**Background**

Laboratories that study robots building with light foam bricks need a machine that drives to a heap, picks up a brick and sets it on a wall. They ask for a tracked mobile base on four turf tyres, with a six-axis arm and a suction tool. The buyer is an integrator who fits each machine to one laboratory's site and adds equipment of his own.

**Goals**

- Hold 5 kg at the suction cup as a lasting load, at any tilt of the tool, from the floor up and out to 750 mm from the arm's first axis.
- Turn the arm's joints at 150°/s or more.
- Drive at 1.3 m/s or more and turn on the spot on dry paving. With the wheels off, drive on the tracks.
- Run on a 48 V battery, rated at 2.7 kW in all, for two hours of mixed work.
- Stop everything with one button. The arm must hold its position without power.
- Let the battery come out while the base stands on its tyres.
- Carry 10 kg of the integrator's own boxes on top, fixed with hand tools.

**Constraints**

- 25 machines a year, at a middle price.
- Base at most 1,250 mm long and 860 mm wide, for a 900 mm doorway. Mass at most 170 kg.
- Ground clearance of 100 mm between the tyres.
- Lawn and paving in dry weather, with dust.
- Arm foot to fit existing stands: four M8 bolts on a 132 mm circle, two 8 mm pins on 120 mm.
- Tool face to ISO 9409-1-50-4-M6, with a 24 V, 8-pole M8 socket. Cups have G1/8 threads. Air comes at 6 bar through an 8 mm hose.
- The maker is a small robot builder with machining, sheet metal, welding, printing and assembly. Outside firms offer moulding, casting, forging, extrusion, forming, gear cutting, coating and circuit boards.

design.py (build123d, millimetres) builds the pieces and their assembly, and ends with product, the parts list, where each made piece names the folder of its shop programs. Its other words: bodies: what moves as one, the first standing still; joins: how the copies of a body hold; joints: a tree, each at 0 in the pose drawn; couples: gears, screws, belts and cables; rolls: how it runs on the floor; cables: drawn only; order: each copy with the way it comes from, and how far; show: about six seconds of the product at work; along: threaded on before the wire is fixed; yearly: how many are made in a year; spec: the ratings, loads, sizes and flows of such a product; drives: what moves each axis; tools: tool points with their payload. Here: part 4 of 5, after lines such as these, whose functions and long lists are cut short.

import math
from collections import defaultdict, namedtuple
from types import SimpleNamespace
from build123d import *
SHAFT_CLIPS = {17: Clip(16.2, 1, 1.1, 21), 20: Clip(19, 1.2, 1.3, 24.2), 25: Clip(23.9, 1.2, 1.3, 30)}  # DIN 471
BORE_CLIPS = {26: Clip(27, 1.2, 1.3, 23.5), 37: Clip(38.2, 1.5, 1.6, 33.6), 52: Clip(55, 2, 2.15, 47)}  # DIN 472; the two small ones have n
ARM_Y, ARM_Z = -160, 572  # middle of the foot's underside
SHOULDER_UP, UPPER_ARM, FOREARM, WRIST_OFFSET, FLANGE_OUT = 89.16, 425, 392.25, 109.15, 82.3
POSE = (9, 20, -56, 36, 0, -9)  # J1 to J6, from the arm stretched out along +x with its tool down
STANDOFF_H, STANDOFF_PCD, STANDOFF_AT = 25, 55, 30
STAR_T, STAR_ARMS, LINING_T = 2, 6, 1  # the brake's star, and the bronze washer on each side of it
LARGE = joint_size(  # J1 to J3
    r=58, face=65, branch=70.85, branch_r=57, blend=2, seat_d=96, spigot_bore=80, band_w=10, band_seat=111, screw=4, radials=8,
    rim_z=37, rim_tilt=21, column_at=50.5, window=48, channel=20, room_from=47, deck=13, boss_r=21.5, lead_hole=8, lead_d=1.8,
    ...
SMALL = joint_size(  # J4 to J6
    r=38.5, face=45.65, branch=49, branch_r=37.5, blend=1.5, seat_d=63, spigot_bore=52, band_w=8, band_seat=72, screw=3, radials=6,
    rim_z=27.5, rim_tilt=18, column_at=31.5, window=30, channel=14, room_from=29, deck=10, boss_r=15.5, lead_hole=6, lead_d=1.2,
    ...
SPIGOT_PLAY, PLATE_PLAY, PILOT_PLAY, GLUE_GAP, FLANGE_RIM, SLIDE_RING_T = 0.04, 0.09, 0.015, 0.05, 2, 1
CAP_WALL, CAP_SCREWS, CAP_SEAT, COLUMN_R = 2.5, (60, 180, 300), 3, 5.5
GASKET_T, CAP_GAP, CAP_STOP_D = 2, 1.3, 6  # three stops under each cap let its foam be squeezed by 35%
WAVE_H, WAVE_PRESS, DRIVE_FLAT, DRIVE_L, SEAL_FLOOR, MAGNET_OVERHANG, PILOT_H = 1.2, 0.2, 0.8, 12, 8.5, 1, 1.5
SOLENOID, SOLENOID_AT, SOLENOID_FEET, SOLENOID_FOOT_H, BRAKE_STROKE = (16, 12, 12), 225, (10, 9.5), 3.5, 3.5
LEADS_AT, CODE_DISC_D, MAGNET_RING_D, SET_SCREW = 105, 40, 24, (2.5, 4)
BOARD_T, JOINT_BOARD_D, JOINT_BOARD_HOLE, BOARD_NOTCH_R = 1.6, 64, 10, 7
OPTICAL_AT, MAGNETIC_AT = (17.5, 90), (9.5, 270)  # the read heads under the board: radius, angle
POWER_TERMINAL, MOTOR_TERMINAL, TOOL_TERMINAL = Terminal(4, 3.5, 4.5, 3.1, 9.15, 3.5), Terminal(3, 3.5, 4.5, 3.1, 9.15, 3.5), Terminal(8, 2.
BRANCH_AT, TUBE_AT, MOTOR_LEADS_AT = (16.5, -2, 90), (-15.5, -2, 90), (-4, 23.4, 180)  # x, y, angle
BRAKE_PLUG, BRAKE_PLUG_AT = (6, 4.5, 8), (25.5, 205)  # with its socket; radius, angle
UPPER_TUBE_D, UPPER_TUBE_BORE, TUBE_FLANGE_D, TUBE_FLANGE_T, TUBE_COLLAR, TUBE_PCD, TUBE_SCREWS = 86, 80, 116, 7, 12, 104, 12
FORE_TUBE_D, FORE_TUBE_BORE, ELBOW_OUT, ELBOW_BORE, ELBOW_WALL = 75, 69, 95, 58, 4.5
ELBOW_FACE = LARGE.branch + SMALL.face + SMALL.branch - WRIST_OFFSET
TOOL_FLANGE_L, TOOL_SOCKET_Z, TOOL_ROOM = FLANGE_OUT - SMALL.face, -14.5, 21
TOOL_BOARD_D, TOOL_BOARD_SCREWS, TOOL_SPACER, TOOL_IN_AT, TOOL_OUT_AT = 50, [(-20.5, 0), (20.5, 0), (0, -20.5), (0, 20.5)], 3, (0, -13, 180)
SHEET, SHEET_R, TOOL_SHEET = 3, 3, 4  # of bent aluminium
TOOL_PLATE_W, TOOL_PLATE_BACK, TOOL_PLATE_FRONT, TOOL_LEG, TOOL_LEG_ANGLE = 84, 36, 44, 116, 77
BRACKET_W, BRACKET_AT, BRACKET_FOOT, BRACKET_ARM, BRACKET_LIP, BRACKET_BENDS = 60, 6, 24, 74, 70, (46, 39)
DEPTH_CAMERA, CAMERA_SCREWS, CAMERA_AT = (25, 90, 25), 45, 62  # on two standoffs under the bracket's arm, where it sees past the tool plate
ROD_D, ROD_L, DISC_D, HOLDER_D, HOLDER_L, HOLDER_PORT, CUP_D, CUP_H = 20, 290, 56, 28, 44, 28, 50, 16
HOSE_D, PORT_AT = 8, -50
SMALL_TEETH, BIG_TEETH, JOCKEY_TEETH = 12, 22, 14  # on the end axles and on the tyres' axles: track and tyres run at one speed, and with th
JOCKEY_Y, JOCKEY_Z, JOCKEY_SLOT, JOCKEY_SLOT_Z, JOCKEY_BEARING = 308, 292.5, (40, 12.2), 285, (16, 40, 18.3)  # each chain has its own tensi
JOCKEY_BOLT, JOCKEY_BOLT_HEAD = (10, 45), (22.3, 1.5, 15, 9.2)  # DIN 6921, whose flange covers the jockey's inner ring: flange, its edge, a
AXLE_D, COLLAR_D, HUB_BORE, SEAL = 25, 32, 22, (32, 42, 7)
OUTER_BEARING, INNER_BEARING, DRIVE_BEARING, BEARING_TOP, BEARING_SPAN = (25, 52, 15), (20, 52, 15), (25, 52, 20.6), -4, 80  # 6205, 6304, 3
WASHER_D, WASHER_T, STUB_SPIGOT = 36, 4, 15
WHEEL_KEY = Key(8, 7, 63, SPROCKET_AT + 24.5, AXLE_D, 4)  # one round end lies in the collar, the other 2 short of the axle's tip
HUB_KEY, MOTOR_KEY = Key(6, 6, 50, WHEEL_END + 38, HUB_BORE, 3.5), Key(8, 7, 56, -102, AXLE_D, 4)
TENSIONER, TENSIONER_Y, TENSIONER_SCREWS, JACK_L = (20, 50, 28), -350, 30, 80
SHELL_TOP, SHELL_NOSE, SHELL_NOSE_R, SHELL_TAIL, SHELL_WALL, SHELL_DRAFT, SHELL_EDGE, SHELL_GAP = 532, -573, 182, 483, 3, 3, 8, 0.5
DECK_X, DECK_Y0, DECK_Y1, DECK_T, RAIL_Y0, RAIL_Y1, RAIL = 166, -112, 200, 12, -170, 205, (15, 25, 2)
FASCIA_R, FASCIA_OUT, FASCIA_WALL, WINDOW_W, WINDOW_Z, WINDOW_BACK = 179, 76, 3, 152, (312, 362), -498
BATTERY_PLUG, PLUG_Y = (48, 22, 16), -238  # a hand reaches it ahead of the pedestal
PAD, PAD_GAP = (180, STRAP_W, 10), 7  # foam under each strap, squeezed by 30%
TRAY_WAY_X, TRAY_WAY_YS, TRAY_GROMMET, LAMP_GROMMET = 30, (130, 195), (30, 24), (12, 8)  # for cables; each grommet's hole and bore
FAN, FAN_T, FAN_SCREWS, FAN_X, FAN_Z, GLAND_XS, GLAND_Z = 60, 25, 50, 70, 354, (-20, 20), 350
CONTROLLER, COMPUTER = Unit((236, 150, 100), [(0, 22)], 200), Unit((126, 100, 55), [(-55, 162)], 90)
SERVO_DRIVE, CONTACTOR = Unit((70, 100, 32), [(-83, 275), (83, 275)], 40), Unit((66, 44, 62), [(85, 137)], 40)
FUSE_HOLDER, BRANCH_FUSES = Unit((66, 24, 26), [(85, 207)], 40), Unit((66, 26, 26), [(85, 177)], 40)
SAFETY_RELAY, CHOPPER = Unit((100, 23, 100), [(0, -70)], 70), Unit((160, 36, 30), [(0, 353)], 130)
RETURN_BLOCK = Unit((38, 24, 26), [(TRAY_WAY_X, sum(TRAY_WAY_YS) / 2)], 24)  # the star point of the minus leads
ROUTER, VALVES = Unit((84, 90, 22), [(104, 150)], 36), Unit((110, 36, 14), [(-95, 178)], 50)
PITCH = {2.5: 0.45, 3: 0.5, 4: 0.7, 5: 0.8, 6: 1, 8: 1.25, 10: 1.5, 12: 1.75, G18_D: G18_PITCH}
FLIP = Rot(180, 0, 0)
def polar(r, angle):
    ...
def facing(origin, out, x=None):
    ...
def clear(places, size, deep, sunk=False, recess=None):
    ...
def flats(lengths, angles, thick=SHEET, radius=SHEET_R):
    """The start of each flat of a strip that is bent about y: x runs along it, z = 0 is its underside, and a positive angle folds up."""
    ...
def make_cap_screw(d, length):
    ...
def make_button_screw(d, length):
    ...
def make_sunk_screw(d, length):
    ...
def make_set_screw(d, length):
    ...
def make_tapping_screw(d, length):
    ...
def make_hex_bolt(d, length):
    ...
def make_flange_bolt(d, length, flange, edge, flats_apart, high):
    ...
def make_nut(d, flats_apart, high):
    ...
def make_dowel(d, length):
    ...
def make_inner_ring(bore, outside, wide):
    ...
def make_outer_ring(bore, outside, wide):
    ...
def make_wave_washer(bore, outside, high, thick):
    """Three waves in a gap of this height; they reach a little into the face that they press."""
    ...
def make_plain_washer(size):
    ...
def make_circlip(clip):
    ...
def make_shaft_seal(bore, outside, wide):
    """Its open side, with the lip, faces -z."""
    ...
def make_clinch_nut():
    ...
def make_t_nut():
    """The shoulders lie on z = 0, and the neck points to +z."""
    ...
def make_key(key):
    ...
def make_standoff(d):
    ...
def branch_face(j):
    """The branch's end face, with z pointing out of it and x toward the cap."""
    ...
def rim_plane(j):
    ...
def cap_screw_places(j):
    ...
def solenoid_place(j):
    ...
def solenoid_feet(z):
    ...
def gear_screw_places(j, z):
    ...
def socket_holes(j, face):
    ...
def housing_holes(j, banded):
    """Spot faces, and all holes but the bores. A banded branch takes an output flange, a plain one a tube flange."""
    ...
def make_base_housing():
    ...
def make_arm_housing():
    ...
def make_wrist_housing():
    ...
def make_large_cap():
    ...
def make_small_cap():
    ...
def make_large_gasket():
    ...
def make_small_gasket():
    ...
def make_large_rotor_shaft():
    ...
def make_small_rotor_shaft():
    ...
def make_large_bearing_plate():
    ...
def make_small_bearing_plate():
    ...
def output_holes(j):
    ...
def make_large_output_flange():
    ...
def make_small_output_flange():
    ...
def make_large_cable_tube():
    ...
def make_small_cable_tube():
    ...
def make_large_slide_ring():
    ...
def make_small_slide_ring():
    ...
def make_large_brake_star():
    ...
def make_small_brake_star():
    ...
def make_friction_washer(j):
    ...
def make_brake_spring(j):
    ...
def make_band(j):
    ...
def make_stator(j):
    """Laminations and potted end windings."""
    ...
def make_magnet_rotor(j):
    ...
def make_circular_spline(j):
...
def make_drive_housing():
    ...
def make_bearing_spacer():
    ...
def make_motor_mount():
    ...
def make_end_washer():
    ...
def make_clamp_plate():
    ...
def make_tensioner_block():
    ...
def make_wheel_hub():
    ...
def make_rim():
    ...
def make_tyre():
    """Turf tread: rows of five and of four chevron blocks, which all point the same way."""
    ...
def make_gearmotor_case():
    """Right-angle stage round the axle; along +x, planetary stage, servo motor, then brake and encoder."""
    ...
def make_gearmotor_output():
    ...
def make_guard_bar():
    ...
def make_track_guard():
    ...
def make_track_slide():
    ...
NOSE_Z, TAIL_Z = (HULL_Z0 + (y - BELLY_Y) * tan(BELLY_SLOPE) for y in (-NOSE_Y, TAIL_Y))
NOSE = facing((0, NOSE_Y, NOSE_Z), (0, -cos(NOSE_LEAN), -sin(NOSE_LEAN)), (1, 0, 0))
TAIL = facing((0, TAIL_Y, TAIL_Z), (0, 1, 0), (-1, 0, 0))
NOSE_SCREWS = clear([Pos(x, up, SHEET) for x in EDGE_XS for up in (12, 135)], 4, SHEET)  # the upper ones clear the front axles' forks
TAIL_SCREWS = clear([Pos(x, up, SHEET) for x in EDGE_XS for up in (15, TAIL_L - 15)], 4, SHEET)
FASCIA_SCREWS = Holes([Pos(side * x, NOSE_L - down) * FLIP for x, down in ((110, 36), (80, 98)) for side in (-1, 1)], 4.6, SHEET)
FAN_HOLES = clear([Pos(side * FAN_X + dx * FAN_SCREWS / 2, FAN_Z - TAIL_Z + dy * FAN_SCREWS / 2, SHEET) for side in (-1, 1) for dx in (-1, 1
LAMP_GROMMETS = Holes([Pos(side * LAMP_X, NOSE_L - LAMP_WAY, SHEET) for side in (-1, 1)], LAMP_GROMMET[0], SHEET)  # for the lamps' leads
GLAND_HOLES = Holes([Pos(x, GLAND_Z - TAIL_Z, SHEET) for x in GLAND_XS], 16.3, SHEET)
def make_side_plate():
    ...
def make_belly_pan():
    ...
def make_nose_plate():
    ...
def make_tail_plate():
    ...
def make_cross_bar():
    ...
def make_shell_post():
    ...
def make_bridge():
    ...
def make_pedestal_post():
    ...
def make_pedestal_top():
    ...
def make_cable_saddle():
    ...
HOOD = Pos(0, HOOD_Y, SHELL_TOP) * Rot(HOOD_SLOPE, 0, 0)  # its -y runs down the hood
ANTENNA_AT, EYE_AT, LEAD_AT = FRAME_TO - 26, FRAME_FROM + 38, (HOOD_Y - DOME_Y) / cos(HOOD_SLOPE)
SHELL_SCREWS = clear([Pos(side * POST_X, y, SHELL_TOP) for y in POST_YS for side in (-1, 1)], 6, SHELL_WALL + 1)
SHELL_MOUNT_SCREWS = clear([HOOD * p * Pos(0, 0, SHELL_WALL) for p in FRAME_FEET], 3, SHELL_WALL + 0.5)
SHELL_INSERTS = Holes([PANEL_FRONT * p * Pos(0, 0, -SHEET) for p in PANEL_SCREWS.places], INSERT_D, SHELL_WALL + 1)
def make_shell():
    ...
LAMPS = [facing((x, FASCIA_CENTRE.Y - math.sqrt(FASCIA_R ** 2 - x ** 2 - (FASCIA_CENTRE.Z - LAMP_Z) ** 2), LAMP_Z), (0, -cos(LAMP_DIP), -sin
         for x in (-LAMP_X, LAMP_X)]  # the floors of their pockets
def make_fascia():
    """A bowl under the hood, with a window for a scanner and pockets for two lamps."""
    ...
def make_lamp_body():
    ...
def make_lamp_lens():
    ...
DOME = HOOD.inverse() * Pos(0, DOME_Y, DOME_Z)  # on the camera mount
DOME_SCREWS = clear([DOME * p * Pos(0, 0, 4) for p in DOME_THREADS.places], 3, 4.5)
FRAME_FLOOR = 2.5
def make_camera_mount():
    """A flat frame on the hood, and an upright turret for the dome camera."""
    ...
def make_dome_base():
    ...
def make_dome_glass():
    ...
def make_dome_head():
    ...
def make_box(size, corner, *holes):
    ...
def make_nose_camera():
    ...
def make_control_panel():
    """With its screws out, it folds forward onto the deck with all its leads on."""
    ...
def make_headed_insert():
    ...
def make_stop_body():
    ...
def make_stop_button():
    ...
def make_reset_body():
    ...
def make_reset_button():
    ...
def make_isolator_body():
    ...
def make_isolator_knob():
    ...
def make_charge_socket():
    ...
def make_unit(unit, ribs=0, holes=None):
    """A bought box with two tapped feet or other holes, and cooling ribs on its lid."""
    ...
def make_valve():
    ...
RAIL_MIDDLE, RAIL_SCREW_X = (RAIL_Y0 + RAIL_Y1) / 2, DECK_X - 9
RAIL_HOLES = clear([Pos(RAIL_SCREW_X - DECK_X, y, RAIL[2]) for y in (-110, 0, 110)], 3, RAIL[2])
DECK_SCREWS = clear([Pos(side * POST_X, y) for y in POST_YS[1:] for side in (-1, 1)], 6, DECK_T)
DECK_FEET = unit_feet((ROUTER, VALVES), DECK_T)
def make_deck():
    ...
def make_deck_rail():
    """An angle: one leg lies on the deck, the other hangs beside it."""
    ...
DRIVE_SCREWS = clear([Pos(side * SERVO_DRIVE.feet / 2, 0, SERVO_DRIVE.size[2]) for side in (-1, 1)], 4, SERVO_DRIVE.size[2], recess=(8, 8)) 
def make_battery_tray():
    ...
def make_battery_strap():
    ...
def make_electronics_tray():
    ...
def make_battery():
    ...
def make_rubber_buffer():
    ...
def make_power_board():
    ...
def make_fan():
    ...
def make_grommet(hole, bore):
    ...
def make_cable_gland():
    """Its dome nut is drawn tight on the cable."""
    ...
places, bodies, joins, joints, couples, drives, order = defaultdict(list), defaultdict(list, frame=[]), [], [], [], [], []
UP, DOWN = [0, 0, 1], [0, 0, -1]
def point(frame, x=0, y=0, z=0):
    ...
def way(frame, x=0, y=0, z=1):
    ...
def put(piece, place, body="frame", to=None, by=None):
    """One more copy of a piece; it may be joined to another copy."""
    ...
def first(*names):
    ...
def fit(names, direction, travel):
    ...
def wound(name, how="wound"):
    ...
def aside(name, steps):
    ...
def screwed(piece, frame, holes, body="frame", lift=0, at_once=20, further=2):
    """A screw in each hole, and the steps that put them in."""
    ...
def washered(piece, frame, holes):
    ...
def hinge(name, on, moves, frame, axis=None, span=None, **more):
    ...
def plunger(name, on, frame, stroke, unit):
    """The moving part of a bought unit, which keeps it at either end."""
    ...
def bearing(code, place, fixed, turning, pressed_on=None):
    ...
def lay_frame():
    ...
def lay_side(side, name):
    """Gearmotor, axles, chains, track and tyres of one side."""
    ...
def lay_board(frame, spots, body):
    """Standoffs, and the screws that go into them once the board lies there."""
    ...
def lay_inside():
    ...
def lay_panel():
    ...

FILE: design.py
def lay_covers():
    steps = [first(put("Fascia", Pos()))]
    for lamp in LAMPS:
        steps += [fit([put("Lamp body", lamp), put("Lamp lens", lamp)], way(lamp), 25), fit(put("Thin nut M10", lamp * Pos(0, 0, -FASCIA_WALL) * FLIP), way(lamp, z=-1), 15)]
    nose_plate = put("Nose plate", NOSE)
    grommets = [put("Lamp grommet", NOSE * p, to=nose_plate, by="snap") for p in LAMP_GROMMETS.places]
    nose = aside("nose", [first(nose_plate), fit(grommets, way(NOSE), 10), fit(aside("fascia", steps), way(NOSE), 20), *screwed("Tapping screw 4.2x16", NOSE, FASCIA_SCREWS)])
    nuts = [put("Lock nut M4", TAIL * p * Pos(0, 0, -SHEET - FAN_T) * FLIP) for p in FAN_HOLES.places] + [put("Gland nut", TAIL * p * Pos(0, 0, -SHEET) * FLIP) for p in GLAND_HOLES.places]
    tail = aside("tail", [first(put("Tail plate", TAIL)), fit([put("Fan", TAIL * Pos(side * FAN_X, FAN_Z - TAIL_Z)) for side in (-1, 1)], way(TAIL, z=-1), 20),
                          *screwed("Button screw M4x35", TAIL, FAN_HOLES), fit([put("Cable gland", TAIL * p) for p in GLAND_HOLES.places], way(TAIL), 10), fit(nuts, way(TAIL, z=-1), 10)])
    mount = put("Camera mount", HOOD)
    sensors = [put(piece, HOOD * Pos(0, -down, FRAME_FLOOR), to=mount, by="glue") for piece, down in (("Antenna", ANTENNA_AT), ("Nose camera", EYE_AT))]
    cameras = aside("cameras", [first(mount), fit(sensors, way(HOOD), 15), fit([put(f"Dome camera {part}", HOOD * DOME) for part in ("base", "glass", "head")], UP, 20),
                                *screwed("Button screw M3x10", HOOD, DOME_SCREWS)])
    hood = put("Shell", Pos())
    inserts = [fit(put("Headed insert", p * Pos(0, 0, -SHELL_WALL), to=hood, by="press"), way(p, z=-1), 8) for p in SHELL_INSERTS.places]
    shell = aside("shell", [first(hood), *inserts, fit(cameras, way(HOOD), 20), *screwed("Tapping screw 2.9x9.5", Pos(), SHELL_MOUNT_SCREWS)])
    top = Pos(0, 0, SHELL_TOP + DECK_T)
    steps = [first(put("Deck", top))]
    for side in (-1, 1):
        rail = top * Pos(side * DECK_X, RAIL_MIDDLE) * Rot(0, 0, 90 - 90 * side)
        steps += [fit(put("Deck rail", rail), UP, 30), *screwed("Tapping screw 2.9x9.5", rail, RAIL_HOLES)]
    manifold = top * Pos(*VALVES.at[0])
    valves = [put("Vacuum manifold", manifold), *(put("Vacuum valve", manifold * Pos(x, 0, VALVES.size[2])) for x in (-24, 12))]
    deck = aside("deck", [*steps, fit(put("Router", top * Pos(*ROUTER.at[0])), UP, 20), fit(valves, UP, 20), *screwed("Button screw M4x20", top, DECK_FEET)])
    return [fit(nose, way(NOSE), 30), *screwed("Button screw M4x12", NOSE, NOSE_SCREWS), fit(tail, way(TAIL), 40), *screwed("Button screw M4x12", TAIL, TAIL_SCREWS),
            fit(shell, UP, 220), *washered("Button screw M6x12", Pos(), SHELL_SCREWS._replace(places=SHELL_SCREWS.places[:2])),
            {"put": [deck], "path": [[0, 0, 6], [0, 45, 0], [0, 0, 60]]}, *washered("Button screw M6x25", top, DECK_SCREWS), *lay_panel()]


# The arm's frames. In those of upper arm and forearm, x runs along the link and y along its joint's axis, toward the tail.
FOOT = Pos(0, ARM_Y, ARM_Z + SHOULDER_UP)
SHOULDER = FOOT * Rot(0, 0, POSE[0])
UPPER = SHOULDER * Pos(0, LARGE.branch + LARGE.face) * Rot(0, -POSE[1], 0)
FORE = UPPER * Pos(UPPER_ARM, -LARGE.face - ELBOW_FACE) * Rot(0, -POSE[2], 0)
WRIST_1 = FORE * Pos(FOREARM, SMALL.face + SMALL.branch) * Rot(0, -POSE[3], 0)
WRIST_2 = WRIST_1 * Pos(SMALL.face + SMALL.branch, 0) * Rot(POSE[4], 0, 0)
TOOL = WRIST_2 * Rot(0, 0, POSE[5]) * Pos(0, 0, -FLANGE_OUT)
X, Y, Z = Vector(1, 0, 0), Vector(0, 1, 0), Vector(0, 0, 1)
Module = namedtuple("Module", "name size housing fixed turning housing_body output_body sense")

MODULES = [  # fixed: the housing's place; turning: the same, turned with its output; sense: 1 if the joint turns about the module's +z
    Module("base", LARGE, "Base housing", SHOULDER * facing((0, 0, 0), Z, Y), FOOT, "shoulder", "frame", 1),
    Module("shoulder", LARGE, "Arm housing", UPPER * facing((0, 0, 0), Y, X), SHOULDER * facing((0, LARGE.branch + LARGE.face, 0), Y, Z), "upper arm", "shoulder", -1),
    Module("elbow", LARGE, "Arm housing", UPPER * facing((UPPER_ARM, 0, 0), Y, -X), FORE * facing((0, LARGE.face + ELBOW_FACE, 0), Y, X), "upper arm", "forearm", -1),
    Module("wrist 1", SMALL, "Wrist housing", FORE * facing((FOREARM, 0, 0), -Y, -X), WRIST_1 * facing((0, -SMALL.face - SMALL.branch, 0), -Y, -X), "forearm", "wrist 1", 1),
    Module("wrist 2", SMALL, "Wrist housing", WRIST_1 * facing((0, 0, 0), -X, -Y), WRIST_2 * facing((-SMALL.face - SMALL.branch, 0, 0), -X, Z), "wrist 1", "wrist 2", -1),
    Module("wrist 3", SMALL, "Wrist housing", WRIST_2 * facing((0, 0, 0), Z, -X), TOOL * Pos(0, 0, FLANGE_OUT), "wrist 2", "tool", 1)]
ELBOW = FORE * facing((0, 0, 0), Y, X)
TOOL_PLATE_PLACE = TOOL * Pos(-TOOL_PLATE_BACK, 0, -TOOL_SHEET)
BRACKET_PLACE = TOOL_PLATE_PLACE * flats(*TOOL_PLATE[1:])[1] * Pos(BRACKET_AT, 0, TOOL_SHEET)
CAMERA_PLACE = BRACKET_PLACE * flats(*CAMERA_BRACKET[1:])[1] * Pos(CAMERA_AT, 0, -STANDOFF_H)
ROD = TOOL * Pos(0, 0, -TOOL_SHEET - WASHER_T)  # its washer bridges the flange's recess
HOLDER = ROD * Pos(0, 0, -ROD_L - SHEET) * Rot(0, 0, PORT_AT)


def set_screw(frame, hole, body):
    """Its tip bears on the shaft."""
    place = frame * hole.places[0] * Pos(0, 0, SET_SCREW[1] - hole.thread_depth - 0.01)
    return fit(put("Set screw M{}x{}".format(*SET_SCREW), place, body), way(place), hole.thread_depth + 2)


def soldered(name, piece, frame, body, above, below=()):
    """A board with those of its parts that are pieces."""
    board = put(piece, frame, body)
    parts = [fit([put(part, frame * spot, body, board, "solder") for part, spot in side], way(frame, z=z), 10) for side, z in ((above, 1), (below, -1)) if side]
    return aside(name, [first(board), *parts])


BRAKE_PLUG_PLACE = on_board(*polar(*BRAKE_PLUG_AT), BRAKE_PLUG_AT[1] + 90)
ON_JOINT_BOARD = [("Power terminal", on_board(*BRANCH_AT)), ("Power terminal", on_board(*TUBE_AT)), ("Motor terminal", on_board(*MOTOR_LEADS_AT)), ("Brake plug", BRAKE_PLUG_PLACE)]
UNDER_JOINT_BOARD = [(piece, Rot(0, 0, angle) * Pos(r, 0)) for piece, (r, angle) in (("Optical read head", OPTICAL_AT), ("Magnetic read head", MAGNETIC_AT))]
TOOL_BOARD = TOOL * Pos(0, 0, TOOL_FLANGE_L - TOOL_ROOM + TOOL_SPACER)


def lay_module(number, m):
    """One joint, built aside: the drive from the output end, then brake, encoders and board from the other. Circlips and set screws let it come apart again."""
    j, size, code, tube_code = m.size, *(("Large", 6805, 6702) if m.size is LARGE else ("Small", 6803, 6700))
    f, body, rotor = m.fixed, m.housing_body, f"{m.name} rotor"
    up, down, flange = way(f), way(f, z=-1), m.turning * Pos(0, 0, -j.face)
    housing_moves = number < 2
    # Each joint turns 360 degrees either way; in use, the hose and the camera's lead along the arm allow less
    hinge(m.name, *((m.output_body, body) if housing_moves else (body, m.output_body)), f * Pos(0, 0, j.gear_face), way(f, z=m.sense), [-360 - POSE[number], 360 - POSE[number]])
    hinge(rotor, body, rotor, f, way(f, z=m.sense))
    housing_copy, shaft, plate = put(m.housing, f, body), put(f"{size} rotor shaft", f, rotor), put(f"{size} bearing plate", f, body)

    def at(z):
        return f * Pos(0, 0, z)

    def clip(z, direction):
        return fit(put(f"Shaft circlip {j.bearing[0]}", at(z), rotor, shaft, "snap"), direction, 40)

    motor = [put(f"{size} stator", f, body, housing_copy, "glue"), put(f"{size} magnet rotor", f, rotor, shaft, "glue")]
    front = aside(f"{m.name} front bearing", [first(plate), fit(bearing(code, at(j.front_bearing), body, rotor, shaft), down, 15),
                                              fit(put(f"Bore circlip {j.bearing[1]}", at(j.front_bearing - j.bore_clip.thick), body, plate, "snap"), down, 10)])
    shaft_group = aside(rotor, [first(shaft), fit(motor[1], down, 60), fit(front, down, 45), fit(bearing(code, at(j.rear_bearing), body, rotor, shaft), up, 30)])
    reducer = [put(f"{size} circular spline", f, body), put(f"{size} flexspline", m.turning, m.output_body), put(f"{size} wave generator", f, rotor)]
    couples.append({"follows": rotor, "drive": m.name, "ratio": 100 if housing_moves else -100, "between": reducer[:0:-1], "unit": True})
    drives.append({"joint": m.name, "by": motor, "rated": 105 if j is LARGE else 11, "peak": 150 if j is LARGE else 28, "speed": 180, "brake": True})
    output = put("Arm foot" if number == 0 else f"{size} output flange", flange, m.output_body)
    lead = flange * FOOT_LEAD.places[0]
    grip = [fit(put("Cord grip", lead, to=output, by="press"), way(lead), 20)] if number == 0 else []
    seal = put(f"{size} lip seal", flange * Pos(0, 0, SEAL_FLOOR + j.seal[2]) * FLIP, m.output_body, output, "press")  # with the sealed bearings, it keeps the grease from brake and encoders
    output_group = aside(f"{m.name} output", [first(output), *grip, fit(seal, up, 10), fit(put(f"{size} cable tube", m.turning, m.output_body, output, "glue"), up, 15),
                                              fit(put(f"{size} slide ring", flange * Pos(0, 0, FLANGE_RIM), m.output_body), up, 110)])
    gear_screws = clear(gear_screw_places(j, j.gear_back - j.gear_grip), j.screw, j.gear_grip)
    standoffs, board_screws = lay_board(f, housing_holes(j, True).posts.places, body)
    linings = [put(f"{size} friction washer", at(z), rotor) for z in (j.lining, j.star + STAR_T)]
    star, spring = put(f"{size} brake star", at(j.star), f"{m.name} star"), put(f"{size} brake spring", at(j.spring), rotor)
    hinge(f"{m.name} star", rotor, f"{m.name} star", at(j.star + STAR_T / 2), holds_by=[linings[1], star])
    solenoid = f * solenoid_place(j)
    brake = [put("Brake solenoid", solenoid, body), put("Brake pin", solenoid, f"{m.name} brake")]
    plunger(f"{m.name} brake", body, solenoid * facing((SOLENOID[0] / 2, 0, SOLENOID[2] / 2), -X), BRAKE_STROKE, brake)
    return aside(f"{m.name} module", [
        first(housing_copy), fit(motor[0], down, 80), fit(put(f"{size} bearing spring", at(j.rear_bearing + j.bearing[2]), body), down, 85), fit(shaft_group, down, 100),
        fit(reducer, down, 45), *screwed("Cap screw M4x40" if j is LARGE else "Cap screw M3x25", f, gear_screws, body), clip(j.gear_back - DRIVE_L - j.clip.thick, down),
        fit(output_group, down, 110), *screwed("Cap screw M4x12" if j is LARGE else "Cap screw M3x12", flange, output_holes(j), m.output_body),
        clip(j.lining - j.clip.thick, up), *(fit(part, up, 50) for part in (linings[0], star, linings[1], spring)), clip(j.top_clip, up),
        fit(brake, up, 55), *screwed("Cap screw M2.5x8", solenoid, clear(solenoid_feet(SOLENOID_FOOT_H), 2.5, 0), body),
        fit(put(f"{size} code disc", f, rotor), up, 50), set_screw(f, disc_thread(j), rotor), fit(bearing(tube_code, at(j.shaft_top - j.tube_bearing[2]), rotor, m.output_body), up, 45),
        fit(put(f"{size} magnet ring", f, m.output_body), up, 45), set_screw(f, ring_thread(j), m.output_body), standoffs,
        fit(soldered(f"{m.name} board", "Joint board", at(j.board), body, ON_JOINT_BOARD, UNDER_JOINT_BOARD), up, 45), *board_screws])


def capped(m):
    """Once the joint's cores are in their terminals."""
    j, size, f, body = m.size, "Large" if m.size is LARGE else "Small", m.fixed, m.housing_body
    return [fit(put(f"{size} gasket", f * rim_plane(j), body), way(f), 50), fit(put(f"{size} cap", f, body), way(f), 50),
            *screwed("Cap screw M3x10", f, clear(cap_screw_places(j), 3, 0), body, CAP_GAP + CAP_SEAT, further=45)]


def locked(j, face, body):
    """The radial screws that hold a spigot in its socket, and the band over them."""
    screws = screwed("Sunk screw M4x16" if j is LARGE else "Sunk screw M3x10", Pos(), socket_holes(j, face), body)
    return [*screws, wound(put("Large band" if j is LARGE else "Small band", face, body), "opened")]


def lay_arm():
    modules = [lay_module(k, m) for k, m in enumerate(MODULES)]
    faces = [m.fixed * branch_face(m.size) for m in MODULES]
    tube_place = faces[1] * Pos(0, 0, TUBE_COLLAR)
    tube = put("Upper arm tube", tube_place, "upper arm")
    upper = aside("upper arm tube", [first(tube), *(fit(put("Tube flange", face, "upper arm", tube, "glue"), way(face, z=-1), 25) for face in faces[1:3]),
                                     *screwed("Sunk screw M3x8", tube_place, UPPER_TUBE_HOLES, "upper arm")])
    fore_place = ELBOW * ELBOW_SPIGOT
    elbow = put("Elbow", ELBOW, "forearm")
    fore_tube = put("Forearm tube", fore_place, "forearm", elbow, "glue")
    fore = aside("forearm", [first(elbow), fit(fore_tube, way(fore_place), 25), fit(put("Forearm coupling", faces[3], "forearm", fore_tube, "glue"), way(fore_place), 25),
                             *screwed("Sunk screw M3x8", fore_place, FORE_TUBE_HOLES, "forearm")])
    flange_place = TOOL * Pos(0, 0, TOOL_FLANGE_L)
    flange = put("Tool flange", flange_place, "tool")
    socket = flange_place * TOOL_SOCKET.places[0]
    spots = clear([Pos(x, y, BOARD_T) for x, y in TOOL_BOARD_SCREWS], 3, BOARD_T)
    board = soldered("tool board", "Tool board", TOOL_BOARD, "tool", [("Power terminal", on_board(*TOOL_IN_AT)), ("Tool terminal", on_board(*TOOL_OUT_AT))])
    flange_group = aside("tool flange", [first(flange), fit([put("Tool socket", socket, "tool"), put("Tool socket cap", socket, "tool")], way(socket), 12),
                                         fit([put("Board spacer", flange_place * p, "tool") for p in TOOL_BOARD_THREADS.places], way(TOOL), 25), fit(board, way(TOOL), 25),
                                         *screwed("Button screw M3x10", TOOL_BOARD, spots, "tool"),
                                         fit(put("Dowel 6x10", flange_place * TOOL_PIN.places[0] * Pos(0, 0, -7), "tool", flange, "press"), way(TOOL, z=-1), 12)])  # m6 in H7, with retaining compound
    foot = FOOT * Pos(0, 0, -LARGE.face)
    bolts = [{"put": [put("Cap screw M8x16", foot * p * Pos(0, 0, -FOOT_BOLTS.recess[1]))], "path": [[0, 0, 25], point(p, 40)[:2] + [0]]} for p in FOOT_BOLTS.places]
    return [fit(modules[0], UP, 30), *bolts, fit(modules[1], way(faces[0]), 30), *locked(LARGE, faces[0], "shoulder"),
            fit(upper, way(faces[1]), 20), *screwed("Cap screw M4x16", faces[1], TUBE_FLANGE_HOLES, "upper arm", at_once=3),
            fit(modules[2], way(faces[1]), 20), *screwed("Cap screw M4x16", faces[2], TUBE_FLANGE_HOLES, "upper arm", at_once=3),
            fit(fore, way(ELBOW, z=-1), 25), *locked(LARGE, ELBOW * ELBOW_SOCKET, "forearm"), fit(modules[3], way(fore_place), 25), *locked(SMALL, faces[3], "forearm"),
            fit(modules[4], way(faces[4], z=-1), 25), *locked(SMALL, faces[4], "wrist 1"), fit(modules[5], way(faces[5], z=-1), 25), *locked(SMALL, faces[5], "wrist 2"),
            fit(flange_group, way(TOOL, z=-1), 20), *locked(SMALL, flange_place, "tool"), *(step for m in MODULES for step in capped(m))]


def lay_tool():
    down, port, cup = way(TOOL, z=-1), HOLDER * HOLDER_SIDE.places[0], HOLDER * Pos(0, 0, -HOLDER_L)
    nuts = [put("Lock nut M4", BRACKET_PLACE * p * Pos(0, 0, -2 * TOOL_SHEET) * FLIP, "tool") for p in BRACKET_SCREWS.places]
    eye = aside("depth camera", [first(put("Depth camera", CAMERA_PLACE, "tool")), fit([put("Camera standoff", CAMERA_PLACE * p, "tool") for p in CAMERA_THREADS.places], way(CAMERA_PLACE), 10)])
    camera = aside("wrist camera", [first(put("Camera bracket", BRACKET_PLACE, "tool")), fit(eye, way(CAMERA_PLACE, z=-1), 15),
                                    *screwed("Button screw M4x10", BRACKET_PLACE, BRACKET_CAMERA_SCREWS, "tool")])
    plate = aside("tool plate", [first(put("Tool plate", TOOL_PLATE_PLACE, "tool")), fit(camera, way(BRACKET_PLACE), 20), *screwed("Button screw M4x16", BRACKET_PLACE, BRACKET_SCREWS, "tool"),
                                 fit(nuts, way(BRACKET_PLACE, z=-1), 10), fit(put("End washer", ROD, "tool"), down, 20), fit(put("Tool rod", ROD, "tool"), down, 20),
                                 fit(put("Button screw M8x20", TOOL, "tool"), way(TOOL), 25)])
    holder = aside("cup", [first(put("Cup holder", HOLDER, "tool")), fit(put("Stud M8x25", HOLDER * Pos(0, 0, 15), "tool"), way(TOOL), 15),
                           fit(put("Guard disc", HOLDER, "tool"), way(TOOL), 20), fit(put("Hose fitting", port, "tool"), way(port), 12),
                           fit([put("Cup fitting", cup, "tool"), put("Suction cup", cup, "tool")], down, 12)])
    ties = [put(piece, frame * facing((x, 0, 0), X, -Z), body, tube, "tie") for piece, frame, x, body, tube in (
        ("Upper arm tie", UPPER, 318, "upper arm", "Upper arm tube-1"), ("Forearm tie", FORE, 232, "forearm", "Forearm tube-1"))]
    return [fit(plate, down, 15), *screwed("Cap screw M6x12", TOOL_PLATE_PLACE, TOOL_PLATE_SCREWS, "tool"), fit(holder, down, 20), *(wound(tie, "tied") for tie in ties)]


main_line = [*lay_frame(), *lay_side(-1, "left"), *lay_side(1, "right"), *lay_inside(), *lay_covers(), *lay_arm(), *lay_tool()]
order += main_line


def copies(name, part):
    return [place * part for place in places[name]]


if __name__ == "__main__":
    assembly = Compound(children=[
        *copies("Bridge", make_bridge()),  # Bridge
        *copies("Pedestal post", make_pedestal_post()),  # Pedestal post
        *copies("Pedestal top", make_pedestal_top()),  # Pedestal top
        *copies("Shell post", make_shell_post()),  # Shell post
        *copies("Cable saddle", make_cable_saddle()),  # Cable saddle
        *copies("Cross bar", make_cross_bar()),  # Cross bar
        *copies("Rubber buffer", make_rubber_buffer()),  # Rubber buffer
        *copies("Side plate", make_side_plate()),  # Side plate
        *copies("Roller stub", make_roller_stub()),  # Roller stub
        *copies("Guard bar", make_guard_bar()),  # Guard bar
        *copies("Tensioner block", make_tensioner_block()),  # Tensioner block
        *copies("Track", make_track()),  # Track
        *copies("Gearmotor case", make_gearmotor_case()),  # Gearmotor case
        *copies("Gearmotor output", make_gearmotor_output()),  # Gearmotor output
        *copies("Motor mount", make_motor_mount()),  # Motor mount
        *copies("Axle housing", make_axle_housing()),  # Axle housing
        *copies("Drive housing", make_drive_housing()),  # Drive housing
        *copies("Shaft seal", make_shaft_seal(*SEAL)),  # Shaft seal
        *copies("Bearing 6205 outer ring", make_outer_ring(*OUTER_BEARING)),  # Bearing 6205 outer ring
        *copies("Bearing 6205 inner ring", make_inner_ring(*OUTER_BEARING)),  # Bearing 6205 inner ring
        *copies("Bearing 6304 outer ring", make_outer_ring(*INNER_BEARING)),  # Bearing 6304 outer ring
        *copies("Bearing 6304 inner ring", make_inner_ring(*INNER_BEARING)),  # Bearing 6304 inner ring
        *copies("Bearing 3205 outer ring", make_outer_ring(*DRIVE_BEARING)),  # Bearing 3205 outer ring
        *copies("Bearing 3205 inner ring", make_inner_ring(*DRIVE_BEARING)),  # Bearing 3205 inner ring
        *copies("Bearing spacer", make_bearing_spacer()),  # Bearing spacer
        *copies("Bore circlip 26", make_circlip(BORE_CLIPS[26])),  # Bore circlip 26
        *copies("Bore circlip 37", make_circlip(BORE_CLIPS[37])),  # Bore circlip 37
        *copies("Bore circlip 52", make_circlip(BORE_CLIPS[52])),  # Bore circlip 52
        *copies("Drive axle", make_drive_axle()),  # Drive axle
        *copies("Shaft circlip 17", make_circlip(SHAFT_CLIPS[17])),  # Shaft circlip 17
        *copies("Shaft circlip 20", make_circlip(SHAFT_CLIPS[20])),  # Shaft circlip 20
        *copies("Shaft circlip 25", make_circlip(SHAFT_CLIPS[25])),  # Shaft circlip 25
        *copies("Key 8x7x63", make_key(WHEEL_KEY)),  # Key 8x7x63
        *copies("Key 8x7x56", make_key(MOTOR_KEY)),  # Key 8x7x56
        *copies("Tyre axle", make_tyre_axle()),  # Tyre axle
        *copies("Large sprocket", make_large_sprocket()),  # Large sprocket
        *copies("Small sprocket", make_small_sprocket()),  # Small sprocket
        *copies("Jockey sprocket", make_jockey_sprocket()),  # Jockey sprocket
        *copies("Jockey ring", make_inner_ring(*JOCKEY_BEARING)),  # Jockey ring
        *copies("Jockey stub", make_jockey_stub()),  # Jockey stub
        *copies("T-nut M10", make_t_nut()),  # T-nut M10
        *copies("Chain", make_chain()),  # Chain
        *copies("End wheel", make_end_wheel()),  # End wheel
        *copies("End washer", make_end_washer()),  # End washer
        *copies("Roller", make_roller()),  # Roller
        *copies("Roller bush", make_bush()),  # Roller bush
        *copies("Roller shim", make_shim_ring_ring()),  # Roller shim
        *copies("Rim", make_rim()),  # Rim
        *copies("Tyre", make_tyre()),  # Tyre
        *copies("Key 6x6x50", make_key(HUB_KEY)),  # Key 6x6x50
        *copies("Wheel hub", make_wheel_hub()),  # Wheel hub
        *copies("Idler housing", make_idler_housing()),  # Idler housing
        *copies("Idler axle", make_idler_axle()),  # Idler axle
        *copies("Clamp plate", make_clamp_plate()),  # Clamp plate
        *copies("Track slide", make_track_slide()),  # Track slide
        *copies("Track guard", make_track_guard()),  # Track guard
        *copies("Battery strap", make_battery_strap()),  # Battery strap
        *copies("Battery pad", make_box(PAD, 1)),  # Battery pad
        *copies("Belly pan", make_belly_pan()),  # Belly pan
        *copies("Battery tray", make_battery_tray()),  # Battery tray
        *copies("Battery", make_battery()),  # Battery
        *copies("Battery plug", make_box(BATTERY_PLUG, 3)),  # Battery plug
        *copies("Arm controller", make_unit(CONTROLLER, 12)),  # Arm controller
        *copies("Computer", make_unit(COMPUTER, 10)),  # Computer
        *copies("Servo drive", make_unit(SERVO_DRIVE, 6, DRIVE_SCREWS)),  # Servo drive
        *copies("Safety relay", make_unit(SAFETY_RELAY)),  # Safety relay
        *copies("Brake chopper", make_unit(CHOPPER)),  # Brake chopper
        *copies("Contactor", make_unit(CONTACTOR)),  # Contactor
        *copies("Fuse holder", make_unit(FUSE_HOLDER)),  # Fuse holder
        *copies("Branch fuses", make_unit(BRANCH_FUSES)),  # Branch fuses
        *copies("Return block", make_unit(RETURN_BLOCK)),  # Return block
        *copies("Standoff", make_standoff(3)),  # Standoff
        *copies("Electronics tray", make_electronics_tray()),  # Electronics tray
        *copies("Tray grommet", make_grommet(*TRAY_GROMMET)),  # Tray grommet
        *copies("Power board", make_power_board()),  # Power board
        *copies("Washer M6", make_plain_washer(6)),  # Washer M6
        *copies("Fascia", make_fascia()),  # Fascia
        *copies("Lamp body", make_lamp_body()),  # Lamp body
        *copies("Lamp lens", make_lamp_lens()),  # Lamp lens
        *copies("Nose plate", make_nose_plate()),  # Nose plate
        *copies("Lamp grommet", make_grommet(*LAMP_GROMMET)),  # Lamp grommet
        *copies("Tail plate", make_tail_plate()),  # Tail plate
        *copies("Fan", make_fan()),  # Fan
        *copies("Cable gland", make_cable_gland()),  # Cable gland
        *copies("Camera mount", make_camera_mount()),  # Camera mount
        *copies("Antenna", make_box((28, 24, 8), 2)),  # Antenna
        *copies("Nose camera", make_nose_camera()),  # Nose camera
        *copies("Dome camera base", make_dome_base()),  # Dome camera base
        *copies("Dome camera glass", make_dome_glass()),  # Dome camera glass
        *copies("Dome camera head", make_dome_head()),  # Dome camera head
        *copies("Shell", make_shell()),  # Shell
        *copies("Control panel", make_control_panel()),  # Control panel
        *copies("Headed insert", make_headed_insert()),  # Headed insert
        *copies("Charge socket", make_charge_socket()),  # Charge socket
        *copies("Charge cap", make_dust_cap(24, 5, 12)),  # Charge cap
        *copies("Reset switch", make_reset_body()),  # Reset switch
        *copies("Reset button", make_reset_button()),  # Reset button
        *copies("Stop switch", make_stop_body()),  # Stop switch
        *copies("Stop button", make_stop_button()),  # Stop button
        *copies("Isolator", make_isolator_body()),  # Isolator
        *copies("Isolator knob", make_isolator_knob()),  # Isolator knob
        *copies("Deck", make_deck()),  # Deck
        *copies("Deck rail", make_deck_rail()),  # Deck rail
        *copies("Vacuum manifold", make_unit(VALVES)),  # Vacuum manifold
        *copies("Vacuum valve", make_valve()),  # Vacuum valve
        *copies("Router", make_unit(ROUTER)),  # Router
        *copies("Base housing", make_base_housing()),  # Base housing
        *copies("Large rotor shaft", make_large_rotor_shaft()),  # Large rotor shaft
        *copies("Large stator", make_stator(LARGE)),  # Large stator
        *copies("Large magnet rotor", make_magnet_rotor(LARGE)),  # Large magnet rotor
        *copies("Bearing 6805 outer ring", make_outer_ring(*LARGE.bearing)),  # Bearing 6805 outer ring
        *copies("Bearing 6805 inner ring", make_inner_ring(*LARGE.bearing)),  # Bearing 6805 inner ring
        *copies("Large circular spline", make_circular_spline(LARGE)),  # Large circular spline
        *copies("Large flexspline", make_flexspline(LARGE)),  # Large flexspline
        *copies("Large wave generator", make_wave_generator(LARGE)),  # Large wave generator
        *copies("Arm foot", make_arm_foot()),  # Arm foot
        *copies("Large cable tube", make_large_cable_tube()),  # Large cable tube
        *copies("Large lip seal", make_shaft_seal(*LARGE.seal)),  # Large lip seal
        *copies("Bearing 6702 outer ring", make_outer_ring(*LARGE.tube_bearing)),  # Bearing 6702 outer ring
        *copies("Bearing 6702 inner ring", make_inner_ring(*LARGE.tube_bearing)),  # Bearing 6702 inner ring
        *copies("Cord grip", make_cord_grip()),  # Cord grip
        *copies("Large slide ring", make_large_slide_ring()),  # Large slide ring
        *copies("Joint board", make_joint_board()),  # Joint board
        *copies("Power terminal", make_terminal(POWER_TERMINAL)),  # Power terminal
        *copies("Motor terminal", make_terminal(MOTOR_TERMINAL)),  # Motor terminal
        *copies("Brake plug", make_box(BRAKE_PLUG, 0.5)),  # Brake plug
        *copies("Optical read head", make_read_head(6, 9, 6)),  # Optical read head
        *copies("Magnetic read head", make_read_head(5, 6, 1.4)),  # Magnetic read head
        *copies("Large brake star", make_large_brake_star()),  # Large brake star
        *copies("Large friction washer", make_friction_washer(LARGE)),  # Large friction washer
        *copies("Large brake spring", make_brake_spring(LARGE)),  # Large brake spring
        *copies("Brake solenoid", make_solenoid()),  # Brake solenoid
        *copies("Brake pin", make_brake_pin()),  # Brake pin
        *copies("Large bearing spring", make_wave_washer(LARGE.bearing[1] - 5, LARGE.bearing[1] - 0.5, WAVE_H, LARGE.wave_t)),  # Large bearing spring
        *copies("Large bearing plate", make_large_bearing_plate()),  # Large bearing plate
        *copies("Large code disc", make_code_disc(LARGE)),  # Large code disc
        *copies("Large magnet ring", make_magnet_ring(LARGE)),  # Large magnet ring
        *copies("Large gasket", make_large_gasket()),  # Large gasket
        *copies("Large cap", make_large_cap()),  # Large cap
        *copies("Arm housing", make_arm_housing()),  # Arm housing
        *copies("Large output flange", make_large_output_flange()),  # Large output flange
        *copies("Wrist housing", make_wrist_housing()),  # Wrist housing
        *copies("Small rotor shaft", make_small_rotor_shaft()),  # Small rotor shaft
        *copies("Small stator", make_stator(SMALL)),  # Small stator
        *copies("Small magnet rotor", make_magnet_rotor(SMALL)),  # Small magnet rotor
        *copies("Bearing 6803 outer ring", make_outer_ring(*SMALL.bearing)),  # Bearing 6803 outer ring
        *copies("Bearing 6803 inner ring", make_inner_ring(*SMALL.bearing)),  # Bearing 6803 inner ring
        *copies("Small circular spline", make_circular_spline(SMALL)),  # Small circular spline
        *copies("Small flexspline", make_flexspline(SMALL)),  # Small flexspline
        *copies("Small wave generator", make_wave_generator(SMALL)),  # Small wave generator
        *copies("Small output flange", make_small_output_flange()),  # Small output flange
        *copies("Small cable tube", make_small_cable_tube()),  # Small cable tube
        *copies("Small lip seal", make_shaft_seal(*SMALL.seal)),  # Small lip seal
        *copies("Bearing 6700 outer ring", make_outer_ring(*SMALL.tube_bearing)),  # Bearing 6700 outer ring
        *copies("Bearing 6700 inner ring", make_inner_ring(*SMALL.tube_bearing)),  # Bearing 6700 inner ring
        *copies("Small slide ring", make_small_slide_ring()),  # Small slide ring
        *copies("Small brake star", make_small_brake_star()),  # Small brake star
        *copies("Small friction washer", make_friction_washer(SMALL)),  # Small friction washer
        *copies("Small brake spring", make_brake_spring(SMALL)),  # Small brake spring
        *copies("Small bearing spring", make_wave_washer(SMALL.bearing[1] - 5, SMALL.bearing[1] - 0.5, WAVE_H, SMALL.wave_t)),  # Small bearing spring
        *copies("Small bearing plate", make_small_bearing_plate()),  # Small bearing plate
        *copies("Small code disc", make_code_disc(SMALL)),  # Small code disc
        *copies("Small magnet ring", make_magnet_ring(SMALL)),  # Small magnet ring
        *copies("Small gasket", make_small_gasket()),  # Small gasket
        *copies("Small cap", make_small_cap()),  # Small cap
        *copies("Upper arm tube", make_upper_arm_tube()),  # Upper arm tube
        *copies("Tube flange", make_tube_flange()),  # Tube flange
        *copies("Elbow", make_elbow()),  # Elbow
        *copies("Forearm tube", make_forearm_tube()),  # Forearm tube
        *copies("Forearm coupling", make_forearm_coupling()),  # Forearm coupling
        *copies("Tool flange", make_tool_flange()),  # Tool flange
        *copies("Tool socket", make_tool_socket()),  # Tool socket
        *copies("Tool socket cap", make_dust_cap(8, 3.5, 9)),  # Tool socket cap
        *copies("Tool board", make_tool_board()),  # Tool board
        *copies("Tool terminal", make_terminal(TOOL_TERMINAL)),  # Tool terminal
        *copies("Board spacer", make_board_spacer()),  # Board spacer
        *copies("Large band", make_band(LARGE)),  # Large band
        *copies("Small band", make_band(SMALL)),  # Small band
        *copies("Camera bracket", make_camera_bracket()),  # Camera bracket
        *copies("Depth camera", make_depth_camera()),  # Depth camera
        *copies("Camera standoff", make_standoff(4)),  # Camera standoff
        *copies("Tool plate", make_tool_plate()),  # Tool plate
        *copies("Tool rod", make_tool_rod()),  # Tool rod
        *copies("Cup holder", make_cup_holder()),  # Cup holder
        *copies("Stud M8x25", make_stud()),  # Stud M8x25
        *copies("Guard disc", make_guard_disc()),  # Guard disc
        *copies("Hose fitting", make_hose_fitting()),  # Hose fitting
        *copies("Cup fitting", make_cup_fitting()),  # Cup fitting
        *copies("Suction cup", make_suction_cup()),  # Suction cup
        *copies("Upper arm tie", make_cable_tie(UPPER_TUBE_D)),  # Upper arm tie
        *copies("Forearm tie", make_cable_tie(FORE_TUBE_D)),  # Forearm tie
        *copies("Button screw M3x10", make_button_screw(3, 10)),  # Button screw M3x10
        *copies("Button screw M3x6", make_button_screw(3, 6)),  # Button screw M3x6
        *copies("Button screw M4x10", make_button_screw(4, 10)),  # Button screw M4x10
        *copies("Button screw M4x12", make_button_screw(4, 12)),  # Button screw M4x12
        *copies("Button screw M4x16", make_button_screw(4, 16)),  # Button screw M4x16
        *copies("Button screw M4x20", make_button_screw(4, 20)),  # Button screw M4x20
        *copies("Button screw M4x35", make_button_screw(4, 35)),  # Button screw M4x35
        *copies("Button screw M5x8", make_button_screw(5, 8)),  # Button screw M5x8
        *copies("Button screw M6x10", make_button_screw(6, 10)),  # Button screw M6x10
        *copies("Button screw M6x12", make_button_screw(6, 12)),  # Button screw M6x12
        *copies("Button screw M6x16", make_button_screw(6, 16)),  # Button screw M6x16

        *copies("Button screw M6x20", make_button_screw(6, 20)),  # Button screw M6x20
        *copies("Button screw M6x25", make_button_screw(6, 25)),  # Button screw M6x25
        *copies("Button screw M8x20", make_button_screw(8, 20)),  # Button screw M8x20
        *copies("Cap screw M2.5x8", make_cap_screw(2.5, 8)),  # Cap screw M2.5x8
        *copies("Cap screw M3x10", make_cap_screw(3, 10)),  # Cap screw M3x10
        *copies("Cap screw M3x12", make_cap_screw(3, 12)),  # Cap screw M3x12
        *copies("Cap screw M3x25", make_cap_screw(3, 25)),  # Cap screw M3x25
        *copies("Cap screw M4x12", make_cap_screw(4, 12)),  # Cap screw M4x12
        *copies("Cap screw M4x16", make_cap_screw(4, 16)),  # Cap screw M4x16
        *copies("Cap screw M4x30", make_cap_screw(4, 30)),  # Cap screw M4x30
        *copies("Cap screw M4x40", make_cap_screw(4, 40)),  # Cap screw M4x40
        *copies("Cap screw M6x12", make_cap_screw(6, 12)),  # Cap screw M6x12
        *copies("Cap screw M6x20", make_cap_screw(6, 20)),  # Cap screw M6x20
        *copies("Cap screw M6x30", make_cap_screw(6, 30)),  # Cap screw M6x30
        *copies("Cap screw M8x16", make_cap_screw(8, 16)),  # Cap screw M8x16
        *copies("Clinch nut M4", make_clinch_nut()),  # Clinch nut M4
        *copies("Dowel 4x12", make_dowel(4, 12)),  # Dowel 4x12
        *copies("Dowel 6x10", make_dowel(6, 10)),  # Dowel 6x10
        *copies("Dowel 6x16", make_dowel(6, 16)),  # Dowel 6x16
        *copies("Dowel 8x20", make_dowel(8, 20)),  # Dowel 8x20
        *copies("Flange bolt M10x45", make_flange_bolt(*JOCKEY_BOLT, *JOCKEY_BOLT_HEAD)),  # Flange bolt M10x45
        *copies("Gland nut", make_nut(16, 22, 5)),  # Gland nut
        *copies("Hex bolt M8x16", make_hex_bolt(8, 16)),  # Hex bolt M8x16
        *copies("Hex bolt M8x80", make_hex_bolt(8, JACK_L)),  # Hex bolt M8x80
        *copies("Lock nut M4", make_nut(4, 7, 5)),  # Lock nut M4
        *copies("Lock nut M6", make_nut(6, 10, 7)),  # Lock nut M6
        *copies("Panel nut", make_nut(22, 27, 5)),  # Panel nut
        *copies("Set screw M2.5x4", make_set_screw(*SET_SCREW)),  # Set screw M2.5x4
        *copies("Sunk screw M3x10", make_sunk_screw(3, 10)),  # Sunk screw M3x10
        *copies("Sunk screw M3x8", make_sunk_screw(3, 8)),  # Sunk screw M3x8
        *copies("Sunk screw M4x16", make_sunk_screw(4, 16)),  # Sunk screw M4x16
        *copies("Sunk screw M6x16", make_sunk_screw(6, 16)),  # Sunk screw M6x16
        *copies("Sunk screw M6x70", make_sunk_screw(6, 70)),  # Sunk screw M6x70
        *copies("Tapping screw 2.9x9.5", make_tapping_screw(2.9, 9.5)),  # Tapping screw 2.9x9.5
        *copies("Tapping screw 4.2x16", make_tapping_screw(4.2, 16)),  # Tapping screw 4.2x16
        *copies("Thin nut M10", make_nut(10, 16, 5)),  # Thin nut M10
        *copies("Thin nut M8", make_nut(8, 13, 4)),  # Thin nut M8
    ])


def made(material, finish, *names):
    return {name: {"folder": name.lower().replace(" ", "_"), "material": material, "finish": finish} for name in names}


def bought(what, material, finish, grams=None, **more):
    return {"bought": what, "material": material, "finish": finish, **({"grams": grams} if grams else {}), **more}


def female(holes):
    return [{"male": False, "d": holes.thread, "pitch": PITCH[holes.thread], "from": point(p), "to": point(p, z=-holes.thread_depth)} for p in holes.places]


def thread(male, d, z0, z1, pitch=None):
    return [{"male": male, "d": d, "pitch": pitch or PITCH[d], "from": [0, 0, z0], "to": [0, 0, z1]}]


# Every screw that goes into metal is set with medium threadlocker; those that take a nut have a lock nut.
STANDARDS = {"Cap screw": "ISO4762", "Button screw": "ISO7380", "Sunk screw": "ISO10642", "Hex bolt": "ISO4017", "Tapping screw": "TAPPING", "Dowel": "ISO2338",
             "Washer": "ISO7089", "Thin nut": "ISO4035", "Lock nut": "ISO10511", "Stud": "ROD", "Set screw": "ISO4026", "Clinch nut": "CLINCH"}
ALUMINIUM, SHEET_ALUMINIUM, STEEL, BLACK = "aluminium 6061-T6", "aluminium 5052-H32", "steel C45", "black plastic"
RED, GREY, BLUE = "#6e1c1a paint", "#a9adb0 paint", "#8fd0f0 plastic"
PANEL_THREAD = thread(True, 22, 0, -16, 1)


def joint_units(size, j, motor, motor_grams, reducer, reducer_grams, spring):
    return {f"{size} stator": bought(motor, "copper", "copper", motor_grams[0]), f"{size} magnet rotor": bought(motor, STEEL, "steel", motor_grams[1]),
            f"{size} circular spline": bought(reducer, STEEL, "steel", reducer_grams[0]),
            f"{size} flexspline": bought(reducer, STEEL, "steel", reducer_grams[1], threads=female(flexspline_threads(j))),
            f"{size} wave generator": bought(reducer, STEEL, "steel", reducer_grams[2]),
            f"{size} bearing spring": bought(f"wave spring washer for a {j.bearing[1]} bore, 40 N at {WAVE_H}", "spring steel", "blackened steel", 0.4, flexible=True),
            f"{size} brake spring": bought(f"{spring} at {j.spring_h}, for a {j.bearing[0]} shaft", "spring steel", "blackened steel", flexible=True),
            f"{size} friction washer": bought(f"bronze thrust washer {j.bearing[0]} x {j.lining_d} x {LINING_T}, dry", "phosphor bronze", "bronze", 4.1 if j is LARGE else 2),
            f"{size} lip seal": bought("shaft seal {} x {} x {}, without spring".format(*j.seal), "rubber FKM", "black rubber", 1.5 if j is LARGE else 0.7),
            f"{size} code disc": bought(f"reflective encoder disc {CODE_DISC_D} with index, on a hub, bore {j.bearing[0]}", ALUMINIUM, "aluminium", 7, threads=female(disc_thread(j))),
            f"{size} magnet ring": bought(f"encoder ring magnet {MAGNET_RING_D} with two tracks, on a hub, bore {j.tube_bearing[0]}", STEEL, "blackened steel", 9 if j is LARGE else 12, threads=female(ring_thread(j))),
            f"{size} band": bought(f"flat sealing ring {j.band_seat} x {j.band_w}", "rubber NBR", "#8c9094 rubber", 7 if j is LARGE else 4, flexible=True)}


GEARMOTOR = "servo gearmotor 48 V 1 kW with encoder and spring brake, right-angle planetary gearbox 20:1, hollow shaft 25"
WHEEL, LAMP, DOME_CAMERA = "pneumatic wheel 350 x 132, turf tread, on a 6 inch steel rim with four bolts", "LED spot lamp 12 V 3 W, M10 stem", "pan and tilt dome camera 12 V 4 W"
STOP, ISOLATOR, CUP = "emergency stop 22 mm, two break contacts 48 V 3 A", "battery isolator switch 60 V 200 A, two M8 studs", "flat vacuum cup 50 with G1/8 fitting and sealing ring"
BRAKE, MANIFOLD = f"pull solenoid 12 V 2 W with sprung brake pin, stroke {BRAKE_STROKE}", "vacuum ejector manifold with two solenoid valves 12 V 2 W"
RESET, CHARGING, M8_SOCKET = "push button 22 mm, one make contact 48 V 3 A", "charging socket 22 mm, 58 V 15 A, with its cap", "M8 panel socket, 8 poles, 30 V 1.5 A, with its screw cap"
PACK = "lithium iron phosphate battery 48 V 30 Ah, 15 cells, with protection and thermistor, 100 A, 200 A for 10 s, and its keyed plug"
JOCKEY = f"idler sprocket 08B-1, {JOCKEY_TEETH} teeth, on a sealed ball bearing, bore 16"
UNLISTED_BEARINGS = {"6304": ("ball bearing 6304-2RS, 20 x 52 x 15", 85, 60), "3205": ("double-row angular contact ball bearing 3205-2RS, 25 x 52 x 20.6", 110, 70),  # grams of outer and inner ring
                     "6702": ("ball bearing 6702-2RS, 15 x 21 x 4", 2, 1.3), "6700": ("ball bearing 6700-2RS, 10 x 15 x 4", 1.2, 0.7)}
pieces = {
    **made("aluminium A356", GREY, "Base housing", "Arm housing", "Wrist housing"), **made("aluminium A356", "#6c7074 paint", "Elbow"),
    **made("PA12", BLUE, "Large cap", "Small cap"), **made("PA12", BLACK, "Fascia", "Camera mount"), **made("foam", "black rubber", "Large gasket", "Small gasket"),
    **made("acetal (POM)", BLACK, "Large slide ring", "Small slide ring", "Roller"), **made("aluminium 7075-T6", "aluminium", "Large rotor shaft", "Small rotor shaft"),
    **made("stainless steel 304", "stainless steel", "Large brake star", "Small brake star", "End washer", "Clamp plate"),
    **made(ALUMINIUM, "aluminium", "Large bearing plate", "Small bearing plate", "Large output flange", "Small output flange", "Large cable tube", "Small cable tube", "Arm foot",
           "Tube flange", "Upper arm tube", "Forearm tube", "Forearm coupling", "Tool flange", "Tool rod", "Axle housing", "Drive housing", "Bearing spacer", "Motor mount", "Tensioner block",
           "Guard bar", "Side plate", "Cross bar", "Shell post"),
    **made(ALUMINIUM, "black paint", "End wheel", "Cup holder"), **made("aluminium 6063-T6", "#e3dccb paint", "Deck rail"),
    **made(STEEL, "zinc steel", "Drive axle", "Idler axle", "Tyre axle", "Roller stub", "Jockey stub", "Wheel hub"), **made(STEEL, RED, "Idler housing"),
    **made("wear steel 450 HB", "blackened steel", "Large sprocket"), **made("mild steel S235", "#8f979b paint", "Bridge", "Pedestal post", "Pedestal top"),
    **made(SHEET_ALUMINIUM, "aluminium", "Belly pan", "Tool plate", "Camera bracket", "Guard disc", "Battery tray", "Battery strap", "Electronics tray"),
    **made(SHEET_ALUMINIUM, RED, "Nose plate", "Tail plate", "Track guard"), **made(SHEET_ALUMINIUM, "black paint", "Control panel"),
    **made("acetal (POM)", "#d8d2c0 plastic", "Track slide"), **made("ABS", RED, "Shell"), **made("plywood", "plywood", "Deck"), **made("FR4", "green plastic", "Joint board", "Tool board", "Power board"),
    **{name: {"bought": f"{STANDARDS[kind]} {size}"} for name, (kind, _, size) in ((name, name.rpartition(" ")) for name in places) if kind in STANDARDS},
    **{name: {"bought": f"BEARING {name.split()[1]}"} for name in places if name.endswith(("inner ring", "outer ring"))},  # all are sealed on both sides
    **{f"Bearing {code} {ring} ring": bought(what, "bearing steel 100Cr6", "steel", grams[k]) for code, (what, *grams) in UNLISTED_BEARINGS.items() for k, ring in enumerate(("outer", "inner"))},
    **joint_units("Large", LARGE, "frameless servo motor 85 x 13, 48 V, 1.4 N m, 4.5 N m peak", (335, 120), "strain wave reducer unit size 25, 100:1, 108 N m, 157 N m peak", (950, 300, 170),
                  "nested wave spring washer of five turns 0.5, free height 4.3, 550 N"),
    **joint_units("Small", SMALL, "frameless servo motor 50 x 8, 48 V, 0.25 N m, 0.9 N m peak", (85, 33), "strain wave reducer unit size 14, 100:1, 11 N m, 28 N m peak", (290, 120, 45),
                  "nested wave spring washer of three turns 0.3, free height 2.7, 130 N"),
    "Brake solenoid": bought(BRAKE, STEEL, "zinc steel", 14), "Brake pin": bought(BRAKE, STEEL, "steel", 1.5),
    "Optical read head": bought("reflective encoder read head 3.3 V, with index, rated to 125 C", "PC", BLACK, 0.5), "Magnetic read head": bought("magnetic angle sensor 3.3 V, two tracks, 17 bit, rated to 125 C", "PC", BLACK, 0.1),
    **{name: bought(f"screw terminal block for boards, {size.poles} poles, pitch {size.pitch}, {rating}", "PA6", "green plastic", grams) for name, size, rating, grams in (
        ("Power terminal", POWER_TERMINAL, "200 V 17.5 A, 1.5 mm2", 2.4), ("Motor terminal", MOTOR_TERMINAL, "200 V 17.5 A, 1.5 mm2", 1.8), ("Tool terminal", TOOL_TERMINAL, "160 V 6 A", 2.2))},
    "Brake plug": bought("keyed plug and socket for boards, 2 poles, pitch 2, 100 V 2 A, rated to 105 C", "PA6", "white plastic", 0.2), "Board spacer": bought(f"spacer sleeve 3.2 x 6 x {TOOL_SPACER}", "PA6", "white plastic", 0.1),
    **{name: bought(f"hexagon standoff M{d}x{STANDOFF_H}, male and female", "brass C360", finish, grams, threads=thread(True, d, 0, -6) + thread(False, d, STANDOFF_H, STANDOFF_H - 7))
       for name, d, finish, grams in (("Standoff", 3, "brass", 5), ("Camera standoff", 4, "nickel", 9))},
